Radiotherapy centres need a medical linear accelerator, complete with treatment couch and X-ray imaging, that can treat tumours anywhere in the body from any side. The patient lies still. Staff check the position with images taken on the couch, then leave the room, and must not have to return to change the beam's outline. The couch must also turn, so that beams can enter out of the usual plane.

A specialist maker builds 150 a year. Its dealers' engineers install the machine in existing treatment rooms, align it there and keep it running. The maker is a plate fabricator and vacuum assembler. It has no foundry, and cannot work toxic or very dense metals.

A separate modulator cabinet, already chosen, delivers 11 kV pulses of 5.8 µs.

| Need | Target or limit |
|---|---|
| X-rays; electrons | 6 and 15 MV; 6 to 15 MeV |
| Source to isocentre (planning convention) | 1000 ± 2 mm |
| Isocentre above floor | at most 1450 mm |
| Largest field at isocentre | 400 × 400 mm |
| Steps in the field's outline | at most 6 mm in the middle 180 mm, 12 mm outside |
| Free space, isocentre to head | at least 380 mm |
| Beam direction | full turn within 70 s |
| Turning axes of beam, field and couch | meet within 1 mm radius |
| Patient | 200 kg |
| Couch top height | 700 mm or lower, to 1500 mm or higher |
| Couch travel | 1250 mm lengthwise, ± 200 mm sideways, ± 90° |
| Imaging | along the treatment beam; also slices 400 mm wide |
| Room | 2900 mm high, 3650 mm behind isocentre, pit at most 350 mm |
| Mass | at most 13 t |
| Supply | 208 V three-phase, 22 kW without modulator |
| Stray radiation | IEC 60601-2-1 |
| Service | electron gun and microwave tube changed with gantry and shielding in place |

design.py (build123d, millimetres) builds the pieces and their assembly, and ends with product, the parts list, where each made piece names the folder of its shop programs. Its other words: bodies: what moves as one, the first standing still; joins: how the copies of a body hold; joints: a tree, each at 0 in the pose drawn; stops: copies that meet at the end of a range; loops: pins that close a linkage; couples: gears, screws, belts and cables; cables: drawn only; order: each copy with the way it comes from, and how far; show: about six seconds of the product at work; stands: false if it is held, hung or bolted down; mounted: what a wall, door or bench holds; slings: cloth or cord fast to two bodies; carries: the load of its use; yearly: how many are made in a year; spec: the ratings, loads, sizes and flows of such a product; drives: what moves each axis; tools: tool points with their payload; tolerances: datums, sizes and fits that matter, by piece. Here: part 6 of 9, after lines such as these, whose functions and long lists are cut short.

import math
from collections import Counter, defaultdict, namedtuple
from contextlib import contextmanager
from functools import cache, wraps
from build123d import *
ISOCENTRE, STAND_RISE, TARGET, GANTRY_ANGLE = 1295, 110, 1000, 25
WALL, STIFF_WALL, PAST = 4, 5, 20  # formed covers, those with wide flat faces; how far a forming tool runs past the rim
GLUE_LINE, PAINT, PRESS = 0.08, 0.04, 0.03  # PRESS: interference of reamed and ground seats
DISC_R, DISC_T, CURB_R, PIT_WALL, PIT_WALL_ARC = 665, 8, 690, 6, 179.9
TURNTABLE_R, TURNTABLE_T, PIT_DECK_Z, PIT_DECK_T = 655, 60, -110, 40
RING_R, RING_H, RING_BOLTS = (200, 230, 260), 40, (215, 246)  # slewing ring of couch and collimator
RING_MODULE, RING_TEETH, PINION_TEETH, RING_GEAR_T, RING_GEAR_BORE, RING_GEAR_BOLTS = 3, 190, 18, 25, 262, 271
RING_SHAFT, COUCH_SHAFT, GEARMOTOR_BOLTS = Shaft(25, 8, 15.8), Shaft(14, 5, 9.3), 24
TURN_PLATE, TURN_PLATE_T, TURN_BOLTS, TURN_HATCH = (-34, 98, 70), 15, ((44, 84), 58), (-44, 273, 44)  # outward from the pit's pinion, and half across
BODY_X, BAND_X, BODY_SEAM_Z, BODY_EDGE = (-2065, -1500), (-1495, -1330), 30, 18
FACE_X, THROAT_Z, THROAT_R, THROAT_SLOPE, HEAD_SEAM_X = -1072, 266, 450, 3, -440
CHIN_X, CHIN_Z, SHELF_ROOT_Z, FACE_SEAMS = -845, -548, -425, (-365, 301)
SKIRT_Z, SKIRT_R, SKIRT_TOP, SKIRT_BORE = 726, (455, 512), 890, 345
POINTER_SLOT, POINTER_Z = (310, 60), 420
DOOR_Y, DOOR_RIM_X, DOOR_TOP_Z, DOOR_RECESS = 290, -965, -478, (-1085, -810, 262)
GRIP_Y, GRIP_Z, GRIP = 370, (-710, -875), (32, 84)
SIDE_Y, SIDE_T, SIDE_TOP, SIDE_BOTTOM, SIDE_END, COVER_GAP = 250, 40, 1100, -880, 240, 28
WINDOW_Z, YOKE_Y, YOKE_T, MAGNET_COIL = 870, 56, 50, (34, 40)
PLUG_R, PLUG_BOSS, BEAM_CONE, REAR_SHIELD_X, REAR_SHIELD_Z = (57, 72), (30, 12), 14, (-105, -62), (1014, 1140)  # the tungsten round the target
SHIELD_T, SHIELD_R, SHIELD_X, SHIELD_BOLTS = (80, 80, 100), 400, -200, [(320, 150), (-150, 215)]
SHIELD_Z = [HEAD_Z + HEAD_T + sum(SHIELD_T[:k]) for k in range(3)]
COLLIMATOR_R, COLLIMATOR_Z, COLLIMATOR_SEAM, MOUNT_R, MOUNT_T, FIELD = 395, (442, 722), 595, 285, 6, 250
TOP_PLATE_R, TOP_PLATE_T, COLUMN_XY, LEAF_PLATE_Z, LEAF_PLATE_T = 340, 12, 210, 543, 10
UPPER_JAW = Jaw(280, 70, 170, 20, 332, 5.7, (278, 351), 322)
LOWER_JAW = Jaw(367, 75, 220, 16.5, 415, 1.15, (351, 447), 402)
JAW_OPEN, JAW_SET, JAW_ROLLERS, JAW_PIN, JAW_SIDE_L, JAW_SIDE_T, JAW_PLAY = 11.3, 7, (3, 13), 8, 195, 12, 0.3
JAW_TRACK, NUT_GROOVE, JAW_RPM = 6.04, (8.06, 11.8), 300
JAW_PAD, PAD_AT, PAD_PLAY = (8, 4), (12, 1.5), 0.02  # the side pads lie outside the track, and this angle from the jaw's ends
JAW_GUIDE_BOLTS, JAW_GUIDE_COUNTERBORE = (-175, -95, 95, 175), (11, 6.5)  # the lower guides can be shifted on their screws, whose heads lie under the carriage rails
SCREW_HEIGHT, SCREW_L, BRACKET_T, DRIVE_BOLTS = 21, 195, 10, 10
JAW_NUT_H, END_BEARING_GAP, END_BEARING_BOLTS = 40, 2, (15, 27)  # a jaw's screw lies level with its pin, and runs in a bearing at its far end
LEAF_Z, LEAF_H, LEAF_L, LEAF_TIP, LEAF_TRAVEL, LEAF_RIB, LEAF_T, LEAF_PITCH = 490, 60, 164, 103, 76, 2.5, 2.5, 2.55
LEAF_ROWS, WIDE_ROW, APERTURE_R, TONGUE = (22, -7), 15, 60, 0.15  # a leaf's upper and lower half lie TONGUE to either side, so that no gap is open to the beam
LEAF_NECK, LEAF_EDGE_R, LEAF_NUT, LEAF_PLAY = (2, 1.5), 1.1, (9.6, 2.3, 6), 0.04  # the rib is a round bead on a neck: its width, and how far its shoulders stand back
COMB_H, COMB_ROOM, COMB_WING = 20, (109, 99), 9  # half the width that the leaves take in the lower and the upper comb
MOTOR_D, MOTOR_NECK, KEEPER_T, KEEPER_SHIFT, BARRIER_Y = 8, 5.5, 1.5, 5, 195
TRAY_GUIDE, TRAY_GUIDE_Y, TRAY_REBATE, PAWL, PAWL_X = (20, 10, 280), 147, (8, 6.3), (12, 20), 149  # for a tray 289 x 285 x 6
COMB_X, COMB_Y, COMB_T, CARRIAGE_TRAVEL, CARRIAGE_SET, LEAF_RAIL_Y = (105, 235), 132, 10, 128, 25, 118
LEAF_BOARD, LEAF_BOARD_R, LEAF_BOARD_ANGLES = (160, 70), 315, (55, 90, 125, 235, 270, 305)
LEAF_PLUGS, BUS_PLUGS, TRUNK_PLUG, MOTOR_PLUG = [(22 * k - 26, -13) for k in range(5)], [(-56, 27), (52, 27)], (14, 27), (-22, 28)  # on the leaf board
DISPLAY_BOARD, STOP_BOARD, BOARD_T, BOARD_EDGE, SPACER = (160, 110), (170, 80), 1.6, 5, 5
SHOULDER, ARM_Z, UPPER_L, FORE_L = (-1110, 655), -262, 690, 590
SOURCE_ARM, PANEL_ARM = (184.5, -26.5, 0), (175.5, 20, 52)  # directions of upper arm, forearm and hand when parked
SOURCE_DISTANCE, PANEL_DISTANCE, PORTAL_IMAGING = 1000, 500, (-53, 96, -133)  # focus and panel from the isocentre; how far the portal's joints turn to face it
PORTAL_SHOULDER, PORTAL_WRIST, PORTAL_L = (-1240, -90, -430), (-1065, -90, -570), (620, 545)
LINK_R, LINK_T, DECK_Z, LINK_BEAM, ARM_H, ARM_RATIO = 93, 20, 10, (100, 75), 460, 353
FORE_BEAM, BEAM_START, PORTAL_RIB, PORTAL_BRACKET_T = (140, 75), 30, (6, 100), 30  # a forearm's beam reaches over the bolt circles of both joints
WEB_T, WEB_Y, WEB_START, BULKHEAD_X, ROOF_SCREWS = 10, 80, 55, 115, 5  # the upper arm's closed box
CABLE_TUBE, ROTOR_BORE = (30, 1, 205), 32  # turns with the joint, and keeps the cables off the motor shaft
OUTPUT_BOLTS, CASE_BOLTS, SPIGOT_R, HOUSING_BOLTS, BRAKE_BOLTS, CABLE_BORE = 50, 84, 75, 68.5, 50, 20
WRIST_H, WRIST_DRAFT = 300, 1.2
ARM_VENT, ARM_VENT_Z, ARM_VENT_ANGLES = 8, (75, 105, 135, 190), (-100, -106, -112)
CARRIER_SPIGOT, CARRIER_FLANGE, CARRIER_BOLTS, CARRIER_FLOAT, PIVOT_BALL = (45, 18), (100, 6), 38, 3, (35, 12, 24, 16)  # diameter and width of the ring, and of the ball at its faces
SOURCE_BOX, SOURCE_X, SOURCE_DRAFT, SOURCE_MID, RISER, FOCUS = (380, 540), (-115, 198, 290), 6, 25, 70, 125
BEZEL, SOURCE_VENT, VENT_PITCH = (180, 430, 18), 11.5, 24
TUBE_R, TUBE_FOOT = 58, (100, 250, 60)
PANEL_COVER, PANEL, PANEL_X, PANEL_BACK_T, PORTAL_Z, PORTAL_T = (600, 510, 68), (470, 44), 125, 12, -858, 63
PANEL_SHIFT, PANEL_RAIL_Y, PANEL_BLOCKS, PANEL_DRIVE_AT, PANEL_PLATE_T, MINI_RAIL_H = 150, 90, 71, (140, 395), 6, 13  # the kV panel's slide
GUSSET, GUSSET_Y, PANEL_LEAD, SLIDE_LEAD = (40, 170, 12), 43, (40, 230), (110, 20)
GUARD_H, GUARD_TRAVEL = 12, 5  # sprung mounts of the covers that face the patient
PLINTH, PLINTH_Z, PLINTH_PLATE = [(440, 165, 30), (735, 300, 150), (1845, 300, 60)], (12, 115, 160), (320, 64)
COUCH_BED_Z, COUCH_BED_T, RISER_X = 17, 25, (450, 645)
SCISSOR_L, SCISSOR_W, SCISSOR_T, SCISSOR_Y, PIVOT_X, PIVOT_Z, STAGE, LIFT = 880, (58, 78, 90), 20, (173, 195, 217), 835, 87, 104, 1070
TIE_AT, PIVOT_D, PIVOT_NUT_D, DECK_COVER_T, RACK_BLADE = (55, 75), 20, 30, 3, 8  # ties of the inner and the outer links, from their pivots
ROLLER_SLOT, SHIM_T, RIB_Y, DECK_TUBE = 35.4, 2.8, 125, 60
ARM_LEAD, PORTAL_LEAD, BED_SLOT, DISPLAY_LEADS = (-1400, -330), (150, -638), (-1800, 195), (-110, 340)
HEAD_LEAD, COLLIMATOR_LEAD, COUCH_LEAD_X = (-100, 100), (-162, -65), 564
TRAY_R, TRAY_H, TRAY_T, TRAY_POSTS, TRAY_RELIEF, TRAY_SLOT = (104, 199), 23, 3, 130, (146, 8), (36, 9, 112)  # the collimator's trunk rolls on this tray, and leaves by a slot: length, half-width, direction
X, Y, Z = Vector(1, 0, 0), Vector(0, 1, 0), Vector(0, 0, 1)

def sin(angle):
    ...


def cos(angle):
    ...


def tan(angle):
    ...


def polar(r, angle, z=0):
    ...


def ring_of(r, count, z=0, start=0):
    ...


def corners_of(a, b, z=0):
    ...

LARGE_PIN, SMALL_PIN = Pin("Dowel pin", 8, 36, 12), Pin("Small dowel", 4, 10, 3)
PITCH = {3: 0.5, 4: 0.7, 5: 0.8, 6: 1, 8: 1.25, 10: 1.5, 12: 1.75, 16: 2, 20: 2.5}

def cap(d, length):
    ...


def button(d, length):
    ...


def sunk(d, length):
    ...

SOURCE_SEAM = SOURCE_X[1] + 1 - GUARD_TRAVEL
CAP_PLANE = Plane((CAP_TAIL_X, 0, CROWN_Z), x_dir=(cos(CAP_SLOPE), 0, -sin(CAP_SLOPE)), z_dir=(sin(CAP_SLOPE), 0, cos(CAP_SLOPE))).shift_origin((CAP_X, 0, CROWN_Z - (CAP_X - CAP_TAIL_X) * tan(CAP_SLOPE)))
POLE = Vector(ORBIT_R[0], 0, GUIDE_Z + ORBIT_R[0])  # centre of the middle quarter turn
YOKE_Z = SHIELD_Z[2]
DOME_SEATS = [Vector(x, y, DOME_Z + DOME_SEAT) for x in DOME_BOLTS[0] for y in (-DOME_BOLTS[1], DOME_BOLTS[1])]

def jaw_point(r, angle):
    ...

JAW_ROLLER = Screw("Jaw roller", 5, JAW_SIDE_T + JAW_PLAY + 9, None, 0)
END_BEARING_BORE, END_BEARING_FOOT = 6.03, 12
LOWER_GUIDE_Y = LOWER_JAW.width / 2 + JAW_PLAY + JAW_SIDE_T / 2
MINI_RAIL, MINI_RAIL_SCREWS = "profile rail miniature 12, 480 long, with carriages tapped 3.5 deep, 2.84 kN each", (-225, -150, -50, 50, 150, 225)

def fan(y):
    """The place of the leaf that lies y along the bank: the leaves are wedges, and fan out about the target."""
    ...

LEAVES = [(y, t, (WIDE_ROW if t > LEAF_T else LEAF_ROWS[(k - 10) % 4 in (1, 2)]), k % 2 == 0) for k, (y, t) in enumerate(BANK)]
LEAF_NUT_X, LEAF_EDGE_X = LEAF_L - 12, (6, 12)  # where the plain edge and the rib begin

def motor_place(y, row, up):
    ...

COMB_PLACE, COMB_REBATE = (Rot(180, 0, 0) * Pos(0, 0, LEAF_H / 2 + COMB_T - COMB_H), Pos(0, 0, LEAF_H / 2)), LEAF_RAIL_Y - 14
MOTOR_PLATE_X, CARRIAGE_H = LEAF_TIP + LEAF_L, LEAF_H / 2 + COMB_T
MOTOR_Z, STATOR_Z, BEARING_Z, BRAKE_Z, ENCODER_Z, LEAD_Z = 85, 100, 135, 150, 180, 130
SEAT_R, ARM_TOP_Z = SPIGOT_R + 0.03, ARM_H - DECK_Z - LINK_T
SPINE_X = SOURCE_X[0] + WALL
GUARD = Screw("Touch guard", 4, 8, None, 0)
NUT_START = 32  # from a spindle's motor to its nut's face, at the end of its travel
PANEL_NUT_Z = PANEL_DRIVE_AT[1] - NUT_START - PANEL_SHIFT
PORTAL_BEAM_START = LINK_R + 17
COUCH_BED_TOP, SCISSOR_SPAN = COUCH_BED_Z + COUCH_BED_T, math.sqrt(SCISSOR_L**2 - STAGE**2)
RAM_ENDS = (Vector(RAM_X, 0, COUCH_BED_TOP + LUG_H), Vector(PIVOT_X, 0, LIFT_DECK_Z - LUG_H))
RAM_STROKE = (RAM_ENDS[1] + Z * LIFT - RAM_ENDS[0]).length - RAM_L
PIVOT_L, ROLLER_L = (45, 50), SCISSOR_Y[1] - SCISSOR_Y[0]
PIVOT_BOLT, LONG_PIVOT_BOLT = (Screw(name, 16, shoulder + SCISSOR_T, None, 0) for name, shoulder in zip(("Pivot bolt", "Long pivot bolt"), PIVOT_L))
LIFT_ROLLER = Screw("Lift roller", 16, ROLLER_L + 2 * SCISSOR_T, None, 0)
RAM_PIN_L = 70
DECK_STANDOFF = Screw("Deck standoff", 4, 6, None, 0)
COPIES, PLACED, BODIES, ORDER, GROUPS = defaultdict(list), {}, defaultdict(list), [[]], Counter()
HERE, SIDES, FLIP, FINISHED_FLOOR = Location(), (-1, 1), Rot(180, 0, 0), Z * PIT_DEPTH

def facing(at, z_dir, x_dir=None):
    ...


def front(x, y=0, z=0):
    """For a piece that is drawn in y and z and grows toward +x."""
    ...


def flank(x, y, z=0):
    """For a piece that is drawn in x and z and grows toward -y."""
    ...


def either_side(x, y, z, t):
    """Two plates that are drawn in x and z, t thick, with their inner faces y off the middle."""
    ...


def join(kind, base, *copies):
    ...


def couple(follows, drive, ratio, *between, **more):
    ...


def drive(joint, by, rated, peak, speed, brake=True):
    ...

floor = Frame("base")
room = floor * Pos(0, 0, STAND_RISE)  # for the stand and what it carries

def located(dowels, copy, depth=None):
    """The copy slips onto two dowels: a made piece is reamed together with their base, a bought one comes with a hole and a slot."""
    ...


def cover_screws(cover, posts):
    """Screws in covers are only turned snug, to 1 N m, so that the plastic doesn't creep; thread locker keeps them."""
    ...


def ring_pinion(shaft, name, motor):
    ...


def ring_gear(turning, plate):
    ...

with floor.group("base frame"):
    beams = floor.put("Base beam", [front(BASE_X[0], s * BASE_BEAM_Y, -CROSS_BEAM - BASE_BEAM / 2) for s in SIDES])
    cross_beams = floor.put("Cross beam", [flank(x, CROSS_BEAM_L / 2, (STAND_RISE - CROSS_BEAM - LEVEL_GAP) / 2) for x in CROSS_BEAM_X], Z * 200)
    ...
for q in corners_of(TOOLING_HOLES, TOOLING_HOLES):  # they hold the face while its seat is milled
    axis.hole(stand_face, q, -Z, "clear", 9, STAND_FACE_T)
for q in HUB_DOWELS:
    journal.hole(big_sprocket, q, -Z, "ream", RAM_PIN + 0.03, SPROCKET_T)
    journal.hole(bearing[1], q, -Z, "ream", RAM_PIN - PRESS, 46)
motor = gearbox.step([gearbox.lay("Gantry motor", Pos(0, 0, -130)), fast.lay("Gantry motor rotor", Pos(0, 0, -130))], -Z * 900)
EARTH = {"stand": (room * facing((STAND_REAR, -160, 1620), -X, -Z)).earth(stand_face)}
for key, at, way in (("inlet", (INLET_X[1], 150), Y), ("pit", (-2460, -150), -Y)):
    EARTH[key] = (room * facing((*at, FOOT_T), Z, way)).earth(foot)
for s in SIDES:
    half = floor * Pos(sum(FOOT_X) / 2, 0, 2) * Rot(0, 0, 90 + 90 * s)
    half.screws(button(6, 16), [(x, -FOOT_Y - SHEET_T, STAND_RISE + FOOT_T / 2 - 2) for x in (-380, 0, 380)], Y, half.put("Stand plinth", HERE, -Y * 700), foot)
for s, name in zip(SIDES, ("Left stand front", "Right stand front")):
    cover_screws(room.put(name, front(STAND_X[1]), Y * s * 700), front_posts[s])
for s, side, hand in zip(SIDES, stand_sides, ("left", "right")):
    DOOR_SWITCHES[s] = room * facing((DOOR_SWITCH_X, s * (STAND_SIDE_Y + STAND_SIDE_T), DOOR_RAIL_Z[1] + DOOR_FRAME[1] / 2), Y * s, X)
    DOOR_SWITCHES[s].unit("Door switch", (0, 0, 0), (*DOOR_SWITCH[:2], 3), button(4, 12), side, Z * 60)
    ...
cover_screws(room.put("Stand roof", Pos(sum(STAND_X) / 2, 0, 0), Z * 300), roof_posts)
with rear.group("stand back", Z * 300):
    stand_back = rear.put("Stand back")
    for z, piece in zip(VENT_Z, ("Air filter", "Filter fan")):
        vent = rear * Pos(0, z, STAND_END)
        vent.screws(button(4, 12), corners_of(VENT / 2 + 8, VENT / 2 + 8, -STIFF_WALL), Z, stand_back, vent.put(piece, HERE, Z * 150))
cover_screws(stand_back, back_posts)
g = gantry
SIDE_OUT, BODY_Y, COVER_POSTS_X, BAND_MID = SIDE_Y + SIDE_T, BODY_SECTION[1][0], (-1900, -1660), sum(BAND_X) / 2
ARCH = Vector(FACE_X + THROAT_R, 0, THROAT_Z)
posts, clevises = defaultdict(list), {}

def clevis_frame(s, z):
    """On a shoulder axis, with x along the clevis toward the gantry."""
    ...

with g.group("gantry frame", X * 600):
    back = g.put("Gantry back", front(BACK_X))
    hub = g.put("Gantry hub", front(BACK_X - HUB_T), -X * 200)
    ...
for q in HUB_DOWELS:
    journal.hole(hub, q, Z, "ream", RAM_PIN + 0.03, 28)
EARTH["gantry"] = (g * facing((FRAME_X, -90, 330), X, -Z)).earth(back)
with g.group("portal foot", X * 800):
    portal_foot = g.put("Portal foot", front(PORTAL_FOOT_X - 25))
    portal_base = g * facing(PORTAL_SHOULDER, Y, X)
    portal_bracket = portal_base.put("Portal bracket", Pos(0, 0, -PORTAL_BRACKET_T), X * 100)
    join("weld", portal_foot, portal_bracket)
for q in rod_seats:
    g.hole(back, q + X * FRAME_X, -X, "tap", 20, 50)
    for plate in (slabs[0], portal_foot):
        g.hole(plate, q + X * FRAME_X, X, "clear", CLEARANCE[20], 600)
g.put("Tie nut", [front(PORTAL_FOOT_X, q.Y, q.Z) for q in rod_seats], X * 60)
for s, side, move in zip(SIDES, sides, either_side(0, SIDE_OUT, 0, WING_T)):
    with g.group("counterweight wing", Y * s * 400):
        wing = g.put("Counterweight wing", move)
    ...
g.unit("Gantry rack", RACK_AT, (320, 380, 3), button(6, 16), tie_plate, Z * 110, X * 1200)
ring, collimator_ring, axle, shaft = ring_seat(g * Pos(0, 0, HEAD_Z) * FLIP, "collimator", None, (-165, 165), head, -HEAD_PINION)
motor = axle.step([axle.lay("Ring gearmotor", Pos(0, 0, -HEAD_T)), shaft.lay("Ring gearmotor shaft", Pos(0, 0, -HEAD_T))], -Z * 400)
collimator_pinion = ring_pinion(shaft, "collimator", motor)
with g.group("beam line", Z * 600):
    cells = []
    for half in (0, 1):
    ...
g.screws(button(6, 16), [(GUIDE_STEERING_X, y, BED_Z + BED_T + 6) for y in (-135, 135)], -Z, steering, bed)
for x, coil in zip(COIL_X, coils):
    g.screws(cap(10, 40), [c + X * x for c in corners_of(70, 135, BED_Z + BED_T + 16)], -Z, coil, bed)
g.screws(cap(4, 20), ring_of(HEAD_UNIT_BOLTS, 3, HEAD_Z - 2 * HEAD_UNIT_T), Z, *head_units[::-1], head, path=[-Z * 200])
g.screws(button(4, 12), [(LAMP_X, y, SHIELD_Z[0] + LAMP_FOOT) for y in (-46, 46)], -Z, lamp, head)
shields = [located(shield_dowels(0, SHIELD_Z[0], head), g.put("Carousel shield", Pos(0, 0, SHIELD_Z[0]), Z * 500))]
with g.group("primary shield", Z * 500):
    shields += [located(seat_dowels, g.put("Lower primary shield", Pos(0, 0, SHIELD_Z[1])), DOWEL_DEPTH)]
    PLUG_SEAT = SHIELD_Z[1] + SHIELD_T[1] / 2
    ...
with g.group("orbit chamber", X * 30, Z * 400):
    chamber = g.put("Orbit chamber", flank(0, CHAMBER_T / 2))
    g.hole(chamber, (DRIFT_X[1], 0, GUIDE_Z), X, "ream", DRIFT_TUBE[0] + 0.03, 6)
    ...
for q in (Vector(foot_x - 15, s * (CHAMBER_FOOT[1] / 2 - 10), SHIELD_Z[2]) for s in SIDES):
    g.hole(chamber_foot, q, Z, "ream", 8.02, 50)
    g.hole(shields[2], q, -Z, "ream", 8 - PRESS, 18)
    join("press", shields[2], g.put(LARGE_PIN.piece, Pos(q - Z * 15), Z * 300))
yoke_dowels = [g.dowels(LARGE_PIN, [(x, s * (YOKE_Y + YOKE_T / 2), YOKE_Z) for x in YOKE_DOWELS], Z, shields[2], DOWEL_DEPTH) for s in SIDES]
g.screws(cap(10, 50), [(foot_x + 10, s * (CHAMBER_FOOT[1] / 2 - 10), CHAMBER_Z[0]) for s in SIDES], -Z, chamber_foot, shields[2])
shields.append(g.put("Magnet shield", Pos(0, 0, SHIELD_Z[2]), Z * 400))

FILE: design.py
with g.group("bend magnet", Z * 400):
    RETURN = Vector(205, 0, 1065)
    flux_return, rear_shield = g.step([g.lay("Magnet return", flank(RETURN.X, YOKE_Y, RETURN.Z)), g.lay("Rear shield", front(REAR_SHIELD_X[0]))])
    yokes = []
    for s, move in zip(SIDES, either_side(0, YOKE_Y, 0, YOKE_T)):
        with g.group("magnet half", Y * s * 150):
            yokes.append(located(yoke_dowels[s > 0], g.put("Magnet yoke", move)))
            inward = g * facing(POLE + Y * s * YOKE_Y, Y * -s, X + Z)
            inward.screws(cap(10, 70), [(-5, y, -YOKE_T) for y in (-40, 40)], Z, yokes[-1], inward.put("Magnet pole", HERE, Z * 60))
            join("glue", yokes[-1], inward.put("Magnet coil", HERE, Z * 80))
        for x, between in ((RETURN.X, flux_return), (sum(REAR_SHIELD_X) / 2, rear_shield)):
            g.screws(cap(10, 70), [(x, s * (YOKE_Y + YOKE_T), RETURN.Z + z) for z in (25, 58)], Y * -s, yokes[-1], between)
for s, yoke in zip(SIDES, yokes):
    g.screws(cap(10, 50), [(x, s * (YOKE_Y + YOKE_T / 2), YOKE_Z + 30) for x in (-123, 248)], -Z, yoke, shields[2])
g.screws(cap(16, 280), [(x, s * y, SHIELD_Z[2] + SHIELD_T[2]) for x, y in SHIELD_BOLTS for s in SIDES], -Z, *shields[::-1], head)
g.screws(cap(16, 80), DOME_SEATS, -Z, g.put("Magnet dome", HERE, Z * 300), shields[-1], path=[Z * 200])
FLOW_AT = Vector(-243, SIDE_Y, 1060)
(g * facing(FLOW_AT, -Y, Z)).unit("Flow switch", (0, 0, 0), (50, 30, 3), button(4, 12), sides[1], Z * 20, X * 300, path=[Z * 40, X * 300])

# ---------------------------------------------------------------- display and covers of the gantry
dial = g * front(FACE_X - COVER_GAP)
display_plate = dial.put("Display plate", HERE, Z * 300)
for s, side in zip(SIDES, sides):
    dial.screws(cap(6, 25), [(s * (SIDE_Y + SIDE_T / 2), y, 6) for y in (-140, 140)], -Z, display_plate, side)
(dial * Pos(0, 0, 6)).board("Display board", DISPLAY_BOARD, display_plate, (0, -40))
dial.screws(sunk(4, 40), [(x, POINTER_Z + 25, 35) for x in (-165, 165)], -Z, dial.put("Back pointer", Pos(0, POINTER_Z, 6), Z * 100), display_plate)
for s in SIDES:
    turn = Rot(0, 0, 90 - 90 * s)
    for piece, key, x in (("Lower side cover", "lower", sum(BODY_X) / 2), ("Upper side cover", "upper", sum(BODY_X) / 2), ("Trim band", "band", BAND_MID)):
        cover_screws(g.put(piece, Pos(x, 0, 0) * turn, Y * s * (480 if s > 0 else 800)), posts[key, s])


# ---------------------------------------------------------------- imaging arms
def arm_joint(case, output, name, deck):
    """Reducer, frameless motor, bearing, brake, encoder and cable tube, let into the deck of a link."""
    rotor = case.hinge(name + " rotor")
    with case.group("arm joint", Z * 300):
        reducer, flange, sun = case.step([case.lay("Joint reducer"), output.lay("Joint output"), rotor.lay("Joint input")])
        shaft = rotor.put("Rotor shaft", HERE, Z * 60)
        magnets = rotor.put("Joint rotor", HERE, Z * 120)
        with case.group("motor housing", Z * 150):
            housing = case.put("Motor housing")
            races = case.step([case.lay("Rotor bearing outer", Pos(0, 0, BEARING_Z)), rotor.lay("Rotor bearing inner", Pos(0, 0, BEARING_Z))], -Z * 80)
            stator = case.put("Joint stator", HERE, -Z * 80)
        case.hole(housing, (0, LINK_R, LEAD_Z), -Y, "clear", 9, LINK_R - 50)
        case.screws(cap(4, 20), ring_of(HOUSING_BOLTS, 4, MOTOR_Z + 8, 45), -Z, housing, reducer)
        brake = case.step([case.lay("Joint brake", Pos(0, 0, BRAKE_Z)), rotor.lay("Joint brake disc", Pos(0, 0, BRAKE_Z))], Z * 70)
        encoder = case.step([case.lay("Joint encoder", Pos(0, 0, ENCODER_Z)), rotor.lay("Joint encoder ring", Pos(0, 0, ENCODER_Z))], Z * 40)
        case.screws(sunk(4, 40), ring_of(BRAKE_BOLTS, 3, ENCODER_Z + 3), -Z, encoder[0], brake[0], housing)
        join("glue", flange, output.put("Cable tube", HERE, Z * (CABLE_TUBE[2] + 10)))
    case.screws(cap(8, 30), ring_of(CASE_BOLTS, 8, 45), -Z, reducer, deck)
    join("press", shaft, sun, races[1], brake[1])
    join("press", housing, races[0])
    join("glue", shaft, magnets, encoder[1])
    join("glue", housing, stator)
    couple(name + " rotor", name, ARM_RATIO, sun, flange, unit=True)
    drive(name, (stator, magnets), 1000, 2000, 10)
    return flange


def spindle_drive(case, name, kind, nut=None):
    """Gearmotor, screw and bracket: the motor's face lies at z = 0 and the screw runs along +z."""
    screw = case.hinge(name + " screw")
    parts = case.step([case.lay(f"{kind} gearmotor"), screw.lay(f"{kind} screw"), *([nut.lay(f"{kind} nut", FLIP)] if nut else [])])
    bracket = case.put("Screw bracket", HERE, -Y * 60)
    case.screws(sunk(3, 16), [(x, 0, BRACKET_T) for x in (-12, 12)], -Z, bracket, parts[0])
    return parts, bracket


def bracket_screws(frame, screw, t, *stack):
    frame.screws(screw, [(x, -SCREW_HEIGHT - t, BRACKET_T / 2) for x in (-DRIVE_BOLTS, DRIVE_BOLTS)], Y, *stack)


def output_screws(frame, *stack, t=LINK_T, path=()):
    frame.screws(cap(10, t + 20 + RISER * (len(stack) - 2)), ring_of(OUTPUT_BOLTS, 8, -t, 22.5), Z, *stack, path=path)


def unfolded(parked, s, distance):
    """How far shoulder, elbow and wrist turn to bring the wrist to that distance from the isocentre, with the hand facing it."""
    span = Vector(-SHOULDER[0], s * (distance - SHOULDER[1]))
    heading = math.degrees(math.atan2(span.Y, span.X))
    goal = heading + s * fold(span, UPPER_L, FORE_L), heading - s * fold(span, FORE_L, UPPER_L), -90 * s
    turns = [0, *(b - a for a, b in zip(parked, goal))]
    return tuple(round((b - a + 180) % 360 - 180, 2) for a, b in zip(turns, turns[1:]))


def fold(span, link, other):
    return math.degrees(math.acos((link**2 + span.length**2 - other**2) / (2 * link * span.length)))


DETECTOR_X = PANEL_X + PANEL_BACK_T + MINI_RAIL_H + PANEL_PLATE_T
# Unfolded, all of the source arm stays 135 above the floor through a whole turn of the gantry
IMAGING = {"source": unfolded(SOURCE_ARM, -1, SOURCE_DISTANCE + FOCUS), "panel": unfolded(PANEL_ARM, 1, PANEL_DISTANCE + DETECTOR_X + PANEL[1]), "portal": PORTAL_IMAGING}


def arm(name, *angles):
    return dict(zip((f"{name} {joint}" for joint in ("shoulder", "elbow", "wrist")), angles))


def arm_frames(base, name, headings, lengths, spans, rise=0):
    upper = base.hinge(name + " shoulder", spans[0], name + " upper arm") * Rot(0, 0, headings[0])
    fore = (upper * Pos(lengths[0], 0, 0)).hinge(name + " elbow", spans[1], name + " forearm", **({"after": arm(name, IMAGING[name][0])} if name != "portal" else {})) * Rot(0, 0, headings[1] - headings[0])
    hand = (fore * Pos(lengths[1], 0, rise)).hinge(name + " wrist", spans[2], name + " hand", after=arm(name, *IMAGING[name][:2])) * Rot(0, 0, headings[2] - headings[1])
    return upper, fore, hand


def forearm(fore, deck, beam, length, elbow):
    with fore.group("forearm", -Z * 150):
        deck = fore.put(deck, Pos(0, 0, -LINK_T))
        join("weld", deck, beam := fore.put(beam, front(BEAM_START, 0, -LINK_T - FORE_BEAM[1] / 2), -Z * 100))
    for seat in (q + X * x for q in ring_of(OUTPUT_BOLTS, 8, -LINK_T - FORE_BEAM[1], 22.5) for x in (0, length)):
        if BEAM_START < seat.X < length - BEAM_START:
            fore.hole(beam, seat, Z, "clear", 18, FORE_BEAM[1])  # screw and key pass here
    output_screws(fore, deck, elbow, path=[-Z * 130])
    return deck, beam


def touch_guards(face, seats, carrier):
    """Sprung mounts on a face at z = 0, whose switches lie in series; gives them."""
    GUARDED.append((face, seats))
    return face.screws(GUARD, seats, -Z, carrier)


def guarded_cover(face, screw, seats, cover, guards):
    for seat, guard in zip(seats, guards):
        face.screws(screw, [seat + Z * (GUARD_H + WALL)], -Z, cover, guard)


def panel_hand(hand, wrist, name, back, place):
    """Deck, back plate and two gussets, welded into one bracket, with the wrist joint."""
    with hand.group("panel bracket"):
        deck = hand.put("Panel deck", Pos(0, 0, DECK_Z))
        plate = hand.put(back, place, X * 100)
        gussets = hand.put("Panel gusset", either_side(PANEL_X, GUSSET_Y, DECK_Z + LINK_T, GUSSET[2]), Z * 100)
        join("weld", deck, plate, *gussets)
        join("weld", plate, *gussets)
    return arm_joint(hand, wrist, name + " wrist", deck), deck, plate


def panel_slide(hand, plate):
    """Shifts the kV panel across the beam, for half-fan scans; gives the face of its carriage."""
    name, bed = "panel shift", PANEL_X + PANEL_BACK_T
    slide = (hand * Pos(bed, 0, -ARM_Z)).slide(name, Z, (-PANEL_SHIFT, PANEL_SHIFT), "panel carriage", after=arm("panel", *IMAGING["panel"]))
    moving, face, blocks = hand.on(slide.body), slide * front(MINI_RAIL_H + PANEL_PLATE_T), []
    for y in (-PANEL_RAIL_Y, PANEL_RAIL_Y):
        rail = hand * facing((bed, y, -ARM_Z), X, Z)
        riders = rail.on(slide.body).lay("Miniature rail block", [Pos(u, 0, 0) for u in (-PANEL_BLOCKS, PANEL_BLOCKS)])
        rail.step([rail.lay("Miniature rail"), *riders], Z * 50)
        rail.screws(cap(3, 12), [(u, 0, 4.5) for u in MINI_RAIL_SCREWS], -Z, plate)
        blocks += zip((Vector(y, u) for u in (-PANEL_BLOCKS, PANEL_BLOCKS)), riders)
    case, nut = (frame * facing((PANEL_X - SCREW_HEIGHT, PANEL_DRIVE_AT[0], z), -Z, -Y) for frame, z in ((hand, PANEL_DRIVE_AT[1]), (moving, PANEL_NUT_Z)))
    with hand.group("panel drive", -X * 100):
        (motor, screw, runner), bracket = spindle_drive(case, name, "Panel", nut)
        fork = nut.put("Screw bracket", HERE, -Y * 60)
        nut.screws(sunk(3, 16), [(x, 0, BRACKET_T) for x in (-12, 12)], -Z, fork, runner)
    bracket_screws(case, cap(4, 20), PANEL_BACK_T, plate, bracket)
    end = case * Pos(0, 0, NUT_START + BRACKET_T + 2 * PANEL_SHIFT)
    bracket_screws(end, cap(4, 20), PANEL_BACK_T, plate, end.put("Screw bracket", HERE, Z * 40, Y * 100))
    lug = nut.put("Panel lug", facing((0, -SCREW_HEIGHT, BRACKET_T / 2), -Y, X), -Y * 60)
    carriage = face.put("Panel carriage", Pos(0, 0, -PANEL_PLATE_T), Z * 100)
    bracket_screws(nut, sunk(4, 40), DETECTOR_X - PANEL_X, carriage, lug, fork)
    for at, rider in blocks:
        face.screws(sunk(3, 8), [at + q for q in ((-10, -7.5, 0), (10, 7.5, 0))], -Z, carriage, rider, deeper=1)  # 3 into threads that are 3.5 deep
    couple(name + " screw", name, 180, screw, runner, unit=True)
    drive(name, (motor, screw), 750, 1300, 20)
    return face, carriage


def source_hand(hand, wrist):
    deck, middle = hand.put("Source deck", Pos(0, 0, DECK_Z)), -ARM_Z - RISER + SOURCE_MID
    flange = arm_joint(hand, wrist, "source wrist", deck)
    spine = hand.put("Source spine", front(SPINE_X), -X * 50)
    hand.screws(sunk(6, 25), [(SPINE_X, y, DECK_Z + LINK_T / 2) for y in (-40, 40)], X, spine, deck)
    tube = hand.put("Imaging tube", Pos(FOCUS, 0, DECK_Z + LINK_T), X * 200)
    hand.screws(cap(10, 40), [(x, y, DECK_Z) for x in (TUBE_FOOT[0] + 20, TUBE_FOOT[1] - 20) for y in (-40, 40)], Z, deck, tube)
    shell_frame = hand * facing((SOURCE_SEAM, 0, middle), -X, -Y)
    cover = shell_frame.put("Source back", HERE, Z * 450)
    hand.screws(button(6, 16), [(SOURCE_X[0], y, z) for y in (-35, 35) for z in (100, 340)], X, cover, spine)
    for k, z in enumerate(range(60, 261, VENT_PITCH - 4)):  # vents in the outer side
        for y in (VENT_PITCH * (n + k % 2 / 2) for n in range(-7, 8 - k % 2)):
            shell_frame.hole(cover, (SOURCE_BOX[0] / 2 - z * tan(SOURCE_DRAFT), y, z), Vector(-cos(SOURCE_DRAFT), 0, -sin(SOURCE_DRAFT)), "clear", SOURCE_VENT, 2 * WALL)
    face, seats = hand * front(SOURCE_X[2] - WALL - GUARD_H, 0, middle), corners_of(95, 185)
    guards = touch_guards(face, seats, tube)
    guarded_cover(face, button(4, 12), seats, hand.put("Source front", front(SOURCE_X[1] + 1, 0, middle), X * 200), guards)
    return flange, tube


ARMS, TOOLS, GUARDED = {}, [], []
for s, name, headings, spans in ((-1, "source", SOURCE_ARM, ((0, 150), (-150, 0), (-10, 120))), (1, "panel", PANEL_ARM, ((-150, 0), (0, 150), (-130, 10)))):
    base = g * Pos(SHOULDER[0], s * SHOULDER[1], ARM_Z)
    rise = RISER * (name == "source")
    upper, fore, hand = arm_frames(base, name, headings, (UPPER_L, FORE_L), spans, rise)
    wrist = fore * Pos(FORE_L, 0, rise)
    ARMS[name] = base, upper, fore, hand
    with g.group(name + " upper arm", Y * s * 500):
        with upper.group("upper arm box"):
            deck = upper.put("Upper arm deck", Pos(0, 0, DECK_Z))
            webs = upper.put("Upper arm web", either_side(0, WEB_Y, 0, WEB_T), Z * 100)
            bulkheads = upper.put("Upper arm bulkhead", [front(x) for x in (BULKHEAD_X, UPPER_L - BULKHEAD_X - WEB_T)], Z * 450)
            for plate in (deck, *bulkheads):
                join("weld", plate, *webs)
            join("weld", deck, *bulkheads)
        shoulder, elbow = arm_joint(upper, base, name + " shoulder", deck), arm_joint(upper * Pos(UPPER_L, 0, 0), fore, name + " elbow", deck)
        roof, pitch = upper.put("Upper arm roof", Pos(0, 0, ARM_TOP_Z), Z * 100), (UPPER_L - 2 * WEB_START - 40) / (ROOF_SCREWS - 1)
        for side, web in zip(SIDES, webs):
            upper.screws(sunk(6, 50), [(WEB_START + 20 + k * pitch, side * (WEB_Y + WEB_T / 2), ARM_H - DECK_Z) for k in range(ROOF_SCREWS)], -Z, roof, web)
        for up, piece, plate in ((-1, "Upper arm lower shell", deck), (1, "Upper arm top shell", roof)):
            half = upper * Pos(UPPER_L / 2, 0, ARM_H / 2 + 2 * up) * Rot(90 - 90 * up, 0, 0)
            cover = half.put(piece, HERE, Z * 300)
            half.screws(button(6, 16), corners_of(160, 55, ARM_H / 2 - 8), -Z, cover, plate)
            for z, a in ((z, a) for z in ARM_VENT_Z for a in ARM_VENT_ANGLES if up < 0):
                out = Vector(cos(a) * cos(1.2), sin(a) * cos(1.2), sin(1.2))
                half.hole(cover, polar(LINK_R + 9 + (ARM_H / 2 - 8 - z) * tan(1.2), a, z) - X * UPPER_L / 2, -out, "clear", ARM_VENT, 2 * WALL)
    output_screws(base, clevises[s, -1], shoulder)
    upper.hole(cover, (0, 0, ARM_H), -Z, "clear", 22, 20)
    seat, bolts = clevis_frame(s, ARM_Z + ARM_H + LINK_T), ring_of(CARRIER_BOLTS, 4, CARRIER_FLANGE[1], 45)
    with seat.group("bush carrier", Z * 60):
        carrier = seat.put("Bush carrier")
        join("press", carrier, seat.put("Pivot bearing", Pos(0, 0, -LINK_T / 2), -Z * 30))
    upper.screws(PIVOT_BOLT, [(0, 0, ARM_H - DECK_Z + PIVOT_L[0])], -Z, roof)
    for q in bolts:
        seat.hole(carrier, q, -Z, "clear", 8 + 2 * CARRIER_FLOAT, CARRIER_FLANGE[1])
    seat.put("Large washer", [Pos(q) for q in bolts], Z * 30)
    seat.screws(cap(8, 30), [q + Z * 2 for q in bolts], -Z, clevises[s, 1])
    deck, beam = forearm(fore, "Forearm deck", "Forearm beam", FORE_L, elbow)
    risers = [fore.put("Wrist riser", Pos(FORE_L, 0, 0), Z * 100)] if rise else []
    with hand.group(name + " hand", Z * 700):
        if rise:
            flange, load = source_hand(hand, wrist)
            TOOLS.append({"on": load, "at": hand.spot(FOCUS, 0, -ARM_Z - RISER), "payload_kg": 1})  # bow-tie filter
        else:
            flange, hand_deck, plate = panel_hand(hand, wrist, name, "Panel back", front(PANEL_X))
            cover = hand.put("Wrist cover", Pos(0, 0, DECK_Z), Z * WRIST_H)
            hand.hole(cover, (*SLIDE_LEAD, DECK_Z + WRIST_H), -Z, "clear", 10, 2 * WALL)
            for side in SIDES:
                hand.screws(button(4, 12), [(15, side * (LINK_R + WALL + 0.4), DECK_Z + LINK_T / 2)], Y * -side, cover, hand_deck)
            panel_face, carriage = panel_slide(hand, plate)
            load = panel_face.put("Imaging panel", HERE, Z * 100)
            panel_face.screws(button(6, 16), corners_of(205, 200, -PANEL_PLATE_T), Z, carriage, load)
            face, seats = panel_face * Pos(0, 0, PANEL[1]), corners_of(205, 205)
            guards = touch_guards(face, seats, load)
            guarded_cover(face, sunk(4, 12), seats, face.put("Panel cover", Pos(0, 0, GUARD_H + 2 * WALL - PANEL_COVER[2]), Z * 200), guards)
            TOOLS.append({"on": load, "at": face.spot(), "payload_kg": 1})  # scatter grid
    output_screws(fore * Pos(FORE_L, 0, 0), deck, *risers, flange, path=[-Z * 200])
    under = fore * Pos(0, 0, -2) * FLIP
    under.screws(button(4, 12), [(FORE_L / 2 + x, 0, LINK_T + FORE_BEAM[1] + WALL - 2) for x in (-110, 110)], -Z, under.put("Forearm cover", HERE, Z * 150), beam)
    for up in SIDES:
        cap_frame = clevis_frame(s, ARM_Z + ARM_H / 2 + up * (ARM_H / 2 + 2)) * Rot(90 - 90 * up, 0, 0)
        cover_screws(cap_frame.put("Clevis cap", HERE, Z * 105, -X * 400), posts["clevis", s, up])

# Inside the housing the portal's three joints only move together. They centre the panel on the beam from 460 to 700 past the isocentre
SPAN = Vector(PORTAL_WRIST) - Vector(PORTAL_SHOULDER)
headings = SPAN.get_angle(X) + fold(SPAN, *PORTAL_L), SPAN.get_angle(X) - fold(SPAN, *PORTAL_L[::-1]), 0
upper, fore, hand = arm_frames(portal_base, "portal", headings, PORTAL_L, ((-56, 0), (0, 115), (-152, 5)))
ARMS["portal"], upright = (portal_base, upper, fore, hand), hand.place.inverse() * g.place
with g.group("portal arm", X * 1200):
    deck = upper.put("Portal upper arm", Pos(0, 0, DECK_Z))
    join("weld", deck, upper.put("Portal upper beam", front(PORTAL_BEAM_START, 0, DECK_Z + LINK_T + LINK_BEAM[1] / 2), Z * 100))
    join("weld", deck, *upper.put("Portal rib", [front(0, s * (LINK_R + PORTAL_RIB[0] / 2), DECK_Z + PORTAL_RIB[1] / 2) for s in SIDES], Z * 120))
    shoulder, elbow = arm_joint(upper, portal_base, "portal shoulder", deck), arm_joint(upper * Pos(PORTAL_L[0], 0, 0), fore, "portal elbow", deck)
    deck, _ = forearm(fore, "Portal forearm", "Portal beam", PORTAL_L[1], elbow)
    PORTAL_X = PORTAL_WRIST[0] + PANEL_X
    with hand.group("portal hand", Z * 600):
        flange, _, plate = panel_hand(hand, fore * Pos(PORTAL_L[1], 0, 0), "portal", "Portal back", upright * front(PORTAL_X))
        (hand * upright * front(PORTAL_X) * Pos(*PORTAL_LEAD) * FLIP).grommet(plate)
        face = hand * upright * front(PORTAL_X + PANEL_BACK_T, 0, PORTAL_Z)
        portal = face.put("Portal panel", HERE, Z * 100)
        face.screws(cap(6, 25), corners_of(205, 200, -PANEL_BACK_T), Z, plate, portal)
        portal_face, door_seats = face * Pos(0, 0, PORTAL_T), [Vector(y, z - PORTAL_Z) for y in (-215, 215) for z in (DOOR_RECESS[0] + 40, DOOR_RECESS[1] - 30)]
        door_guards = touch_guards(portal_face, door_seats, portal)
    output_screws(fore * Pos(PORTAL_L[1], 0, 0), deck, flange, path=[-Z * 130])
output_screws(portal_base, portal_bracket, shoulder, t=PORTAL_BRACKET_T, path=[-Z * 55, -Y * 150, X * 1000])
TOOLS.append({"on": portal, "at": portal_face.spot(), "payload_kg": 1})  # build-up plate

with g.group("lower housing", X * 1100):
    housing = g.put("Lower housing")
    join("glue", housing, *g.put("Cover grip", [front(CHIN_X - WALL, y, z) for y in (-GRIP_Y, GRIP_Y) for z in GRIP_Z], -X * 50))
cover_screws(housing, posts["chin"])
guarded_cover(portal_face, sunk(4, 12), door_seats, g.on(hand.body).put("Portal cover", front(DOOR_RIM_X), X * 300), door_guards)
cover_screws(throat_cover := g.put("Throat cover", HERE, Vector(30, 0, -3), X * 2200), posts["throat"])
toward = Vector(-math.sqrt(THROAT_R**2 - (POINTER_Z - THROAT_Z) ** 2), 0, POINTER_Z - THROAT_Z)
g.hole(throat_cover, ARCH + toward, toward.normalized(), "clear", 25, 2 * WALL)
join("glue", throat_cover, g.put("Pointer window", facing(ARCH, Y, toward), -toward / 4))
cover_screws(face_cover := g.put("Face cover", HERE, X * 700), posts["face"])
join("glue", face_cover, g.put("Display window", front(FACE_X), X * 100))
cover_screws(g.put("Skirt filler", Pos(0, 0, SKIRT_Z), -Z * 100), posts["filler"])

# ---------------------------------------------------------------- collimator
front_face = g.on(ring.body)
c = front_face * Rot(0, 0, -90)  # at 0 the leaves and the lower jaws move across the gantry's axis


def jaw_pair(level, jaw, turn):
    """Two jaws between their guides; each swings about the target on four rollers, and is kept square by four pads, to which the guides are set."""
    title, inner, sets = level.capitalize(), jaw.width / 2 + JAW_PLAY, []
    halves = [c * Pos(0, 0, TARGET) * Rot(0, 0, turn + a) for a in (0, 180)]
    guides = [half.put(f"{title} jaw guide", flank(0, inner + JAW_SIDE_T), Z * (100 if level == "lower" else -100)) for half in halves]
    for k, half in enumerate(halves):
        name = f"{level} jaw {k + 1}"
        swing = half.hinge(name, (-JAW_SET - jaw.past, JAW_OPEN - JAW_SET), axis=-Y) * Rot(0, -JAW_SET, 0)
        with swing.group("jaw", Z * (150 if level == "lower" else -150)):
            block_copy = swing.put(f"{title} jaw", Rot(0, -jaw.span / 2, 0))
            for s in SIDES:
                for seat in (jaw_point(jaw.roller + PAD_AT[0], a) + Y * s * (inner - PAD_PLAY) for a in (PAD_AT[1], jaw.span - PAD_AT[1])):
                    swing.hole(block_copy, seat, Y * -s, "ream", JAW_PAD[0] - PRESS, JAW_PAD[1])
                    join("press", block_copy, swing.put("Jaw pad", facing(seat, Y * -s), Y * s * 20))
        for s in SIDES:
            swing.screws(JAW_ROLLER, [jaw_point(jaw.roller, a) + Y * s * (inner + JAW_SIDE_T) for a in JAW_ROLLERS], Y * -s, block_copy)
        seat = jaw_point(jaw.roller, JAW_PIN) + Y * (jaw.width / 2)
        swing.hole(block_copy, seat, -Y, "ream", 8 - PRESS, 14)
        join("press", block_copy, swing.put(LARGE_PIN.piece, facing(seat - Y * 12.5, Y), Y * 50))
        sets.append((name, half, swing, guides[k]))
    return sets


def jaw_drives(sets, jaw, way):
    axis_y = jaw.width / 2 + JAW_PLAY + JAW_SIDE_T + SCREW_HEIGHT
    for name, half, swing, guide in sets:
        pin = jaw_point(jaw.roller, JAW_SET + JAW_PIN)
        reach = [jaw_point(jaw.roller, a + JAW_PIN).X - pin.X for a in (-jaw.past, JAW_OPEN)]
        case = half * facing((JAW_SIDE_L, axis_y, -jaw.screw), -X, Z)
        nut = (half * Pos(pin.X, axis_y, -jaw.screw)).slide(name + " nut", X, reach)
        with half.group("jaw drive", way * 150):
            (motor, screw), bracket = spindle_drive(case, name, "Jaw")
            runner = nut.put("Jaw nut", HERE, -X * 200)
            nut.hole(runner, (-20, 0, 0), X, "tap", 8, 40)
            far = case * Pos(0, 0, SCREW_L + END_BEARING_GAP)
            bearing = far.put("End bearing", HERE, Z * 30)
        bracket_screws(case, sunk(4, 20), JAW_SIDE_T, guide, bracket)
        far.screws(cap(4, 20), [(x, END_BEARING_FOOT - SCREW_HEIGHT, BRACKET_T / 2) for x in END_BEARING_BOLTS], -Y, bearing, guide, path=[Y * 50, X * way.Z * 200])
        half.on(nut.body).loop(swing, pin + Y * (axis_y - SCREW_HEIGHT + 6), Y, Z)
        couple(name + " screw", name + " nut", 360 / PITCH[8], screw, runner)
        drive(name, (motor, screw), 200, 400, round(math.degrees(JAW_RPM / 60 * PITCH[8] / jaw.roller), 2), False)  # the screw locks itself

with c.group("upper collimator", -Z * 300):
    top_plate = c.put("Collimator plate", Pos(0, 0, COLLIMATOR_Z[1]))
    (c * Pos(*COLLIMATOR_LEAD, COLLIMATOR_Z[1] + TOP_PLATE_T)).grommet(top_plate)
    couple("collimator pinion", "collimator", -RING_TEETH / PINION_TEETH, collimator_pinion, ring_gear(ring, top_plate))
    upper_jaws = jaw_pair("upper", UPPER_JAW, 90)
    for _, half, _, guide in upper_jaws:
        half.screws(cap(5, 25), [(x, UPPER_JAW.width / 2 + JAW_PLAY + JAW_SIDE_T / 2, TOP_PLATE_T - UPPER_JAW.plate[0]) for x in (-160, -60, 60, 160)], -Z, top_plate, guide)
    columns = [c.put("Collimator column", Pos(q), -Z * 100) for q in corners_of(COLUMN_XY, COLUMN_XY, LEAF_PLATE_Z + LEAF_PLATE_T)]
    for q, column in zip(corners_of(COLUMN_XY, COLUMN_XY, COLLIMATOR_Z[1] + TOP_PLATE_T), columns):
        c.screws(sunk(8, 30), [q], -Z, top_plate, column)
    collar = c.put("Collimator collar", Pos(0, 0, COLLIMATOR_SEAM + 3), -Z * 300)
    c.screws(button(4, 12), ring_of(TOP_PLATE_R - 9, 6, COLLIMATOR_Z[1] - WALL), Z, collar, top_plate)
    jaw_drives(upper_jaws, UPPER_JAW, -Z)
    seats = corners_of(TRAY_POSTS, TRAY_POSTS, COLLIMATOR_Z[1] + TOP_PLATE_T)
    standoffs = c.screws(DECK_STANDOFF, seats, -Z, top_plate)
    tray = c.put("Cable tray", Pos(0, 0, seats[0].Z + TRAY_H), Z * 30)
    for seat, standoff in zip(seats, standoffs):
        c.screws(sunk(4, 12), [seat + Z * (TRAY_H + TRAY_T)], -Z, tray, standoff)
c.screws(sunk(8, 30), ring_of(RING_BOLTS[0], 8, COLLIMATOR_Z[1]), Z, top_plate, collimator_ring, path=[-Z * 250])


def leaf_bank(number, half, carriage, blocks):
    """Sixty leaves between two combs, each with its own motor; x runs away from the beam."""
    name, edge = f"carriage {number}", COMB_Y + COMB_T
    combs = [carriage.put("Upper comb", COMB_PLACE[1], -Z * 100)]
    for at, runner in blocks:
        carriage.screws(cap(3, 12), [at + (s * 7.5, s * 10, COMB_T - COMB_WING) for s in SIDES], Z, combs[0], runner)  # 3 into threads that are 3.5 deep
    axis_y, axis_z, motor_x, nut_x = edge + SCREW_HEIGHT, LEAF_PLATE_Z - SCREW_HEIGHT, 215, 215 - NUT_START
    nut, moves = carriage * facing((nut_x, axis_y, axis_z - LEAF_Z), -X, Z), either_side(0, COMB_Y, 0, COMB_T)
    cheeks = [carriage.put("Carriage cheek", moves[0], -Z * 120)]
    with carriage.group("drive cheek", -Z * 120):
        cheeks.append(carriage.put("Carriage drive cheek", moves[1]))
        bracket_screws(nut, sunk(4, 20), COMB_T, cheeks[1], arm := nut.put("Screw bracket", HERE, Y * 60))
    combs.append(carriage.put("Lower comb", COMB_PLACE[0], -Z * 100))
    for s, cheek in zip(SIDES, cheeks):
        for up, comb_copy in zip((1, -1), combs):
            carriage.screws(sunk(4, 20), [(x, s * edge, up * (LEAF_H + COMB_T) / 2) for x in (COMB_X[0] + 45, COMB_X[1] - 40)], Y * -s, cheek, comb_copy)
    with carriage.group("leaf pack", X * 330):
        for k, (y, t, row, up) in enumerate(LEAVES):
            out = LEAF_TIP - CARRIAGE_SET - max(round(math.sqrt(max(APERTURE_R**2 - y**2, 0))), 2)
            blade, screw = (carriage * Pos(LEAF_TIP - out, 0, 0) * fan(y)).slide(f"leaf {number}.{k + 1}", -X, (-out, LEAF_TRAVEL - out)), motor_place(y, row, up)
            kind, nut_at = "wide" if t > LEAF_T else "outer row" if row == LEAF_ROWS[0] else "inner row", motor_place(0, row, up)
            plate = blade.put(f"{'' if up else 'lower '}{kind} leaf".capitalize(), HERE, *[Y * 20] * (k > 0))
            nut_place = facing((LEAF_NUT_X + LEAF_NUT[2] / 2, nut_at.X, nut_at.Y), X, Z)
            motor = blade.step([carriage.lay("Leaf motor", facing((MOTOR_PLATE_X, screw.X, screw.Y), -X, Z)), blade.lay("Leaf nut", nut_place)], Y * 20)
            join("glue", plate, motor[1])
            drive(blade.body, motor, 15, 25, 12.5, False)
    rear = carriage * front(MOTOR_PLATE_X + COMB_T)
    motor_plate = rear.put("Leaf motor plate", Pos(0, 0, -COMB_T), Z * 80)
    for y, _, row, up in LEAVES:
        rear.hole(motor_plate, motor_place(y, row, up), -Z, "ream", MOTOR_D + 0.03, COMB_T)
    for s, cheek in zip(SIDES, cheeks):
        carriage.screws(sunk(4, 20), [(MOTOR_PLATE_X + COMB_T / 2, s * edge, z) for z in (-22, 22)], Y * -s, cheek, motor_plate)
    keeper = rear.put("Motor keeper", HERE, -Y * KEEPER_SHIFT, Z * 80)
    rear.screws(cap(3, 12), [(x, y, KEEPER_T) for x, y in ((-115, 0), (115, 0), (-65, -32), (65, -32))], -Z, keeper, motor_plate, path=[Z * 70])
    case = half * facing((motor_x, axis_y, axis_z), -X, Y)
    with half.group("carriage drive", Y * 100):
        (motor, screw, runner), bracket = spindle_drive(case, name, "Carriage", nut)
    nut.screws(sunk(3, 16), [(x, 0, BRACKET_T) for x in (-12, 12)], -Z, arm, runner)
    bracket_screws(case, cap(4, 20), LEAF_PLATE_T, leaf_plate, bracket)
    end = case * Pos(0, 0, motor_x - nut_x + BRACKET_T + CARRIAGE_TRAVEL)
    bracket_screws(end, cap(4, 20), LEAF_PLATE_T, leaf_plate, end.put("Screw bracket", HERE, Z * 40, Y * 100))
    couple(name + " screw", name, -180, screw, runner, unit=True)
    drive(name, (motor, screw), 1500, 2500, 10)


with c.group("lower collimator", -Z * 300):
    leaf_plate = c.put("Leaf plate", Pos(0, 0, LEAF_PLATE_Z))
    lower_jaws = jaw_pair("lower", LOWER_JAW, 0)
    for _, half, _, guide in lower_jaws:
        half.screws(cap(6, 25), [(x, LOWER_GUIDE_Y, LEAF_PLATE_Z + JAW_GUIDE_COUNTERBORE[1] - TARGET) for x in JAW_GUIDE_BOLTS], Z, leaf_plate, guide, path=[-Z * 40])
    halves = [c * Rot(0, 0, a) for a in (0, 180)]
    carriages = [(half * Pos(-CARRIAGE_SET, 0, LEAF_Z)).slide(f"carriage {k + 1}", -X, (-CARRIAGE_SET, CARRIAGE_TRAVEL - CARRIAGE_SET), after={f"carriage {2 - k}": -CARRIAGE_SET}) for k, half in enumerate(halves)]
    blocks = [[], []]
    for s in SIDES:
        rail = c * Pos(0, s * LEAF_RAIL_Y, LEAF_PLATE_Z) * FLIP
        parts = [rail.lay("Miniature rail")]
        for k, carriage in enumerate(carriages):
            for x in (COMB_X[0] + 15, COMB_X[1] - 15):
                at = Vector(x, s * (1 - 2 * k) * LEAF_RAIL_Y, LEAF_H / 2)
                parts.append(carriage.lay("Miniature rail block", Pos(at.X, at.Y, LEAF_PLATE_Z - LEAF_Z) * FLIP))
                blocks[k].append((at, parts[-1]))
        rail.step(parts, Z * 50)
        rail.screws(cap(3, 12), [(x, 0, 4.5) for x in MINI_RAIL_SCREWS], -Z, leaf_plate)
    for k in (0, 1):
        leaf_bank(k + 1, halves[k], carriages[k], blocks[k])
    jaw_drives(lower_jaws, LOWER_JAW, Z)
    for half in halves:
        barrier = half * Pos(0, BARRIER_Y, LEAF_PLATE_Z)
        barrier.screws(sunk(3, 16), [(x, 12, -8) for x in (-13, 13)], Z, barrier.put("Light barrier", HERE, -Z * 100), leaf_plate, path=[-Z * 100])
    LEAF_BOARDS = [c * Rot(0, 0, a) * front(LEAF_BOARD_R, 0, LEAF_PLATE_Z - LEAF_BOARD[1] / 2 - 4) for a in LEAF_BOARD_ANGLES]
    for seat in LEAF_BOARDS:
        carrier = seat.put("Board carrier", HERE, -Y * 100)
        seat.screws(cap(4, 20), [(x, LEAF_BOARD[1] / 2 + 4 + LEAF_PLATE_T, 4) for x in (-55, 55)], -Y, leaf_plate, carrier)
        (seat * Pos(0, 0, 8)).board("Leaf board", LEAF_BOARD, carrier, (TRUNK_PLUG[0] - 14, TRUNK_PLUG[1] - 8))
    MOUNT_SEATS = corners_of(120, 233)
    legs = [c.put("Mount column", Pos(q + Z * (COLLIMATOR_Z[0] + WALL)), -Z * 100) for q in MOUNT_SEATS]
    for q, leg in zip(MOUNT_SEATS, legs):
        c.screws(cap(6, 25), [q + Z * (LEAF_PLATE_Z + LEAF_PLATE_T)], -Z, leaf_plate, leg)
for q, column in zip(corners_of(COLUMN_XY, COLUMN_XY, LEAF_PLATE_Z), columns):
    c.screws(cap(8, 30), [q], Z, leaf_plate, column, path=[-Z * 200])
bowl_cover = c.put("Collimator bowl", Pos(0, 0, COLLIMATOR_SEAM - 3) * FLIP, -Z * 300)
with c.group("accessory mount", -Z * 100):
    mount = c.put("Accessory mount", Pos(0, 0, COLLIMATOR_Z[0] - MOUNT_T))
    join("glue", mount, c.put("Crosshair window", Pos(0, 0, COLLIMATOR_Z[0]), Z * 20))
    for turn in (0, 180):
        half = front_face * Pos(0, 0, COLLIMATOR_Z[0]) * Rot(0, 0, turn)
        tray_guide = half.put("Tray guide", front(-TRAY_GUIDE[2] / 2, TRAY_GUIDE_Y, -MOUNT_T - TRAY_GUIDE[1] / 2), -Z * 30)
        half.screws(sunk(4, 12), [(x, TRAY_GUIDE_Y + TRAY_REBATE[0] / 2, 0) for x in (-110, 0, 110)], -Z, mount, tray_guide)
        half.screws(button(4, 12), [(PAWL_X + 29, y, 7) for y in (-12, 12)], -Z, half.put("Tray latch", Pos(PAWL_X, 0, 0), Z * 40), mount)
for q, leg in zip(MOUNT_SEATS, legs):
    c.screws(sunk(6, 25), [q + Z * (COLLIMATOR_Z[0] - MOUNT_T)], Z, mount, bowl_cover, leg)
for s in SIDES:
    join("glue", collar, front_face.put("Collimator eye", Pos(0, 0, COLLIMATOR_SEAM) * Rot(0, 0, 90 * s), Y * s * 100))
TOOLS.insert(0, {"on": mount, "at": c.spot(0, 0, COLLIMATOR_Z[0] - MOUNT_T), "payload_kg": 10})  # block tray or electron applicator
cover_screws(g.put("Head skirt", HERE, X * 1000), posts["skirt"])
cover_screws(hood := g.put("Hood", HERE, Z * 600), posts["hood"])
join("glue", hood, g.put("Head cap", CAP_PLANE.offset(GLUE_LINE).location, Z * 300))

# ---------------------------------------------------------------- couch
t = floor.on(table.body)
with t.group("turntable", Z * 300):
    turntable = t.put("Turntable", Pos(0, 0, -DISC_T - TURNTABLE_T))
    table_gear = ring_gear(table, turntable)
t.screws(sunk(8, 70), ring_of(RING_BOLTS[0], 16, -DISC_T)[1:], -Z, turntable, table_ring, path=[Z * 150])
with table_axle.group("couch turn drive", X * 91, Z * 300):  # under the floor disc, it goes in and out through a hole of the turntable
    motor_plate = table_axle.put("Turn motor plate")
    motor = table_axle.step([table_axle.lay("Ring gearmotor"), table_shaft.lay("Short gearmotor shaft")], -Z * 100)
    table_axle.screws(sunk(6, 25), corners_of(GEARMOTOR_BOLTS, GEARMOTOR_BOLTS, TURN_PLATE_T), -Z, motor_plate, motor[0])
    couple("couch turn pinion", "couch turn", -RING_TEETH / PINION_TEETH, ring_pinion(table_shaft, "couch turn", motor), table_gear)
table_axle.screws(cap(8, 30), [(x, s * TURN_BOLTS[1], TURN_PLATE_T) for x in TURN_BOLTS[0] for s in SIDES], -Z, motor_plate, pit_deck, path=[Z * 150])
t.screws(sunk(6, 25), ring_of(630, 6, 0, 30), -Z, t.put("Floor disc", Pos(0, 0, -DISC_T), Z * 100), turntable)
riser = t.put("Couch riser", Pos(0, 0, -DISC_T), Z * 100)


def ram_lugs(frame, plate, at, up):
    lugs = frame.put("Ram lug", [Pos(at) * Rot(0, 90 - 90 * up, 0) * m for m in either_side(0, 15.5, 0, SCISSOR_T)], Z * up * 100)
    join("weld", plate, *lugs)
    return lugs


with t.group("couch bed", Z * 300):
    couch_bed = t.put("Couch bed", Pos(0, 0, COUCH_BED_Z))
    bed_walls = t.put("Bed wall", either_side(0, SCISSOR_Y[2], 0, SCISSOR_T), Z * 100)
    join("weld", couch_bed, *bed_walls, *t.put("Bed rib", either_side(0, RIB_Y, 0, SCISSOR_T), Z * 100))
    bed_lugs = ram_lugs(t, couch_bed, RAM_ENDS[0], 1)
    for s, wall in zip(SIDES, bed_walls):
        join("press", wall, t.put("Pivot bush", facing((PIVOT_X, s * SCISSOR_Y[2], PIVOT_Z), Y * s), Y * s * 40))
t.screws(cap(16, 80), [(x, y, COUCH_BED_TOP) for x in (480, 550, 615) for y in (-105, 105)], -Z, couch_bed, riser, turntable)
AMPLIFIER_AT = Vector(720, 0, COUCH_BED_TOP)
t.unit("Servo amplifier", AMPLIFIER_AT, (110, 160, 3), button(6, 16), couch_bed, Z * 200)
RAM_LANE = -160
(t * facing((1600, RAM_LANE, COUCH_BED_TOP), Z, Y)).clip("Cable clip", 12, couch_bed)
for key, at, way in (("bed", (650, -10), -X), ("lift", (795, -100), X)):
    EARTH[key] = (t * facing((*at, COUCH_BED_TOP), Z, way)).earth(couch_bed)

NEAR, AWAY = (lambda k: Vector(PIVOT_X, 0, PIVOT_Z + k * STAGE)), (lambda k: Vector(PIVOT_X + SCISSOR_SPAN, 0, PIVOT_Z + k * STAGE))
CROSSINGS = [(NEAR(k) + AWAY(k + 1)) / 2 for k in (0, 1)]
lift = t.slide("couch lift", Z, (0, LIFT), "lift deck")
links, parent = [], t
for name, at in (("lower outer", NEAR(0)), ("lower inner", CROSSINGS[0]), ("upper outer", NEAR(1)), ("upper inner", CROSSINGS[1])):
    parent = floor.on((parent * Pos(at)).hinge(name + " scissor", (-45, 45) if parent is t else (-90, 90), axis=Y).body)
    links.append(parent)


def link_frame(link, start, end):
    return link * facing(start, (end - start).cross(Y), end - start)


def scissor_link(link, start, end, outer, *path):
    """Two arms on a tie; gives, for each side and each place along the arm, the bore of a pivot and the thread behind it."""
    frame, y, seats = link_frame(link, start, end), SCISSOR_Y[outer], {}
    kind = "Outer" if outer else "Inner"
    with link.group("scissor link", *path):
        tie = frame.put(f"{kind} scissor tie", facing((TIE_AT[1] if outer else SCISSOR_L - TIE_AT[0], -y, 0), Y))
        for s, move in zip(SIDES, either_side(0, y, 0, SCISSOR_T)):
            arm = frame.put(f"{kind} scissor arm", move, Y * s * 50)
            join("weld", tie, arm)
            for place in (0,) if outer else (0.5, 1):
                seats[s, place] = arm, frame.put("Pivot nut", facing((place * SCISSOR_L, s * y, 0), Y * -s), Y * -s * 50)
                join("weld", *seats[s, place])
            if outer:
                join("press", arm, *frame.put("Pivot bush", [facing((x, s * y, 0), Y * s) for x in (SCISSOR_L / 2, SCISSOR_L)], Y * s * 40))
            else:
                seats[s, 0] = frame.put("Scissor boss", facing((0, s * (y + SCISSOR_T), 0), Y * s), Y * s * 50), arm
                join("weld", *seats[s, 0])
    return seats


def pivots(screw, at, seats, place):
    """Bolts or rollers at a place along a link; those at its start pass through the walls of bed or deck."""
    shims = {PIVOT_BOLT: 1, LONG_PIVOT_BOLT: 2, LIFT_ROLLER: 0}[screw]
    out = SCISSOR_Y[1 if place else 2] + SCISSOR_T + (0, 3, 6)[shims]
    for s in SIDES:
        seat, (bore, nut) = at + Y * s * out, seats[s, place]
        for k in reversed(range(shims)):
            t.on(PLACED[nut][1].body).put("Pivot shim", facing(seat - Y * s * k * SHIM_T, Y * s), Y * s * 50)
        t.hole(bore, seat, Y * -s, "ream", PIVOT_D, screw.length)
        t.screws(screw, [seat], Y * -s, nut)


lower_outer = scissor_link(links[0], NEAR(0), AWAY(1), 1, Z * 400)
pivots(PIVOT_BOLT, NEAR(0), lower_outer, 0)
lower_inner = scissor_link(links[1], AWAY(0), NEAR(1), 0, X * 70, Z * 400)
pivots(PIVOT_BOLT, CROSSINGS[0], lower_inner, 0.5)
pivots(LIFT_ROLLER, AWAY(0), lower_inner, 0)
heading = (RAM_ENDS[1] - RAM_ENDS[0]).normalized()
ram_place = facing(RAM_ENDS[0], Y.cross(heading), heading)
ram = floor.on((t * Pos(RAM_ENDS[0])).hinge("lift ram swing", (-5, 60), "lift ram", Y).body) * ram_place
ram_rod = ram.slide("lift ram stroke", X, (0, RAM_STROKE), "lift ram rod")
motor = t.step([ram.lay("Lift ram"), ram_rod.lay("Lift ram rod")], Z * 400)
join("press", t.put("Large dowel", facing(RAM_ENDS[0] - Y * RAM_PIN_L / 2, Y), Y * 300), *bed_lugs)
drive("couch lift", motor, 6400, 9600, 30)
upper_outer = scissor_link(links[2], AWAY(2), NEAR(1), 1, Z * 400)
pivots(PIVOT_BOLT, NEAR(1), lower_inner, 1)
upper_inner = scissor_link(links[3], NEAR(2), AWAY(1), 0, Vector(-170, 0, 38), Z * 400)
pivots(PIVOT_BOLT, CROSSINGS[1], upper_inner, 0.5)
pivots(PIVOT_BOLT, AWAY(1), upper_inner, 1)
t.loop(links[1], AWAY(0), Y, X)
links[0].loop(links[3], AWAY(1), Y)
links[3].loop(lift, NEAR(2), Y)
lift.loop(links[2], AWAY(2), Y, X)
floor.on(ram_rod.body).loop(lift, RAM_ENDS[1], Y)

plinth = t.put("Couch plinth", HERE, Z * 500)
for s in SIDES:
    rise = COUCH_BED_Z + COUCH_BED_T / 2 - PLINTH_Z[0]
    t.screws(button(6, 16), [(x, s * (PLINTH[1][1] - rise * tan(1.5)), PLINTH_Z[0] + rise) for x in (900, 1300, 1700)], Vector(0, -s * cos(1.5), -sin(1.5)), plinth, couch_bed)
rise = PLINTH_Z[1] - 5 - PLINTH_PLATE[1] / 2 - PLINTH_Z[0]
foot_end = t * facing((PLINTH[2][0] - rise * tan(1.5) + PAINT, 0, PLINTH_Z[0] + rise), (cos(1.5), 0, sin(1.5)), Y)
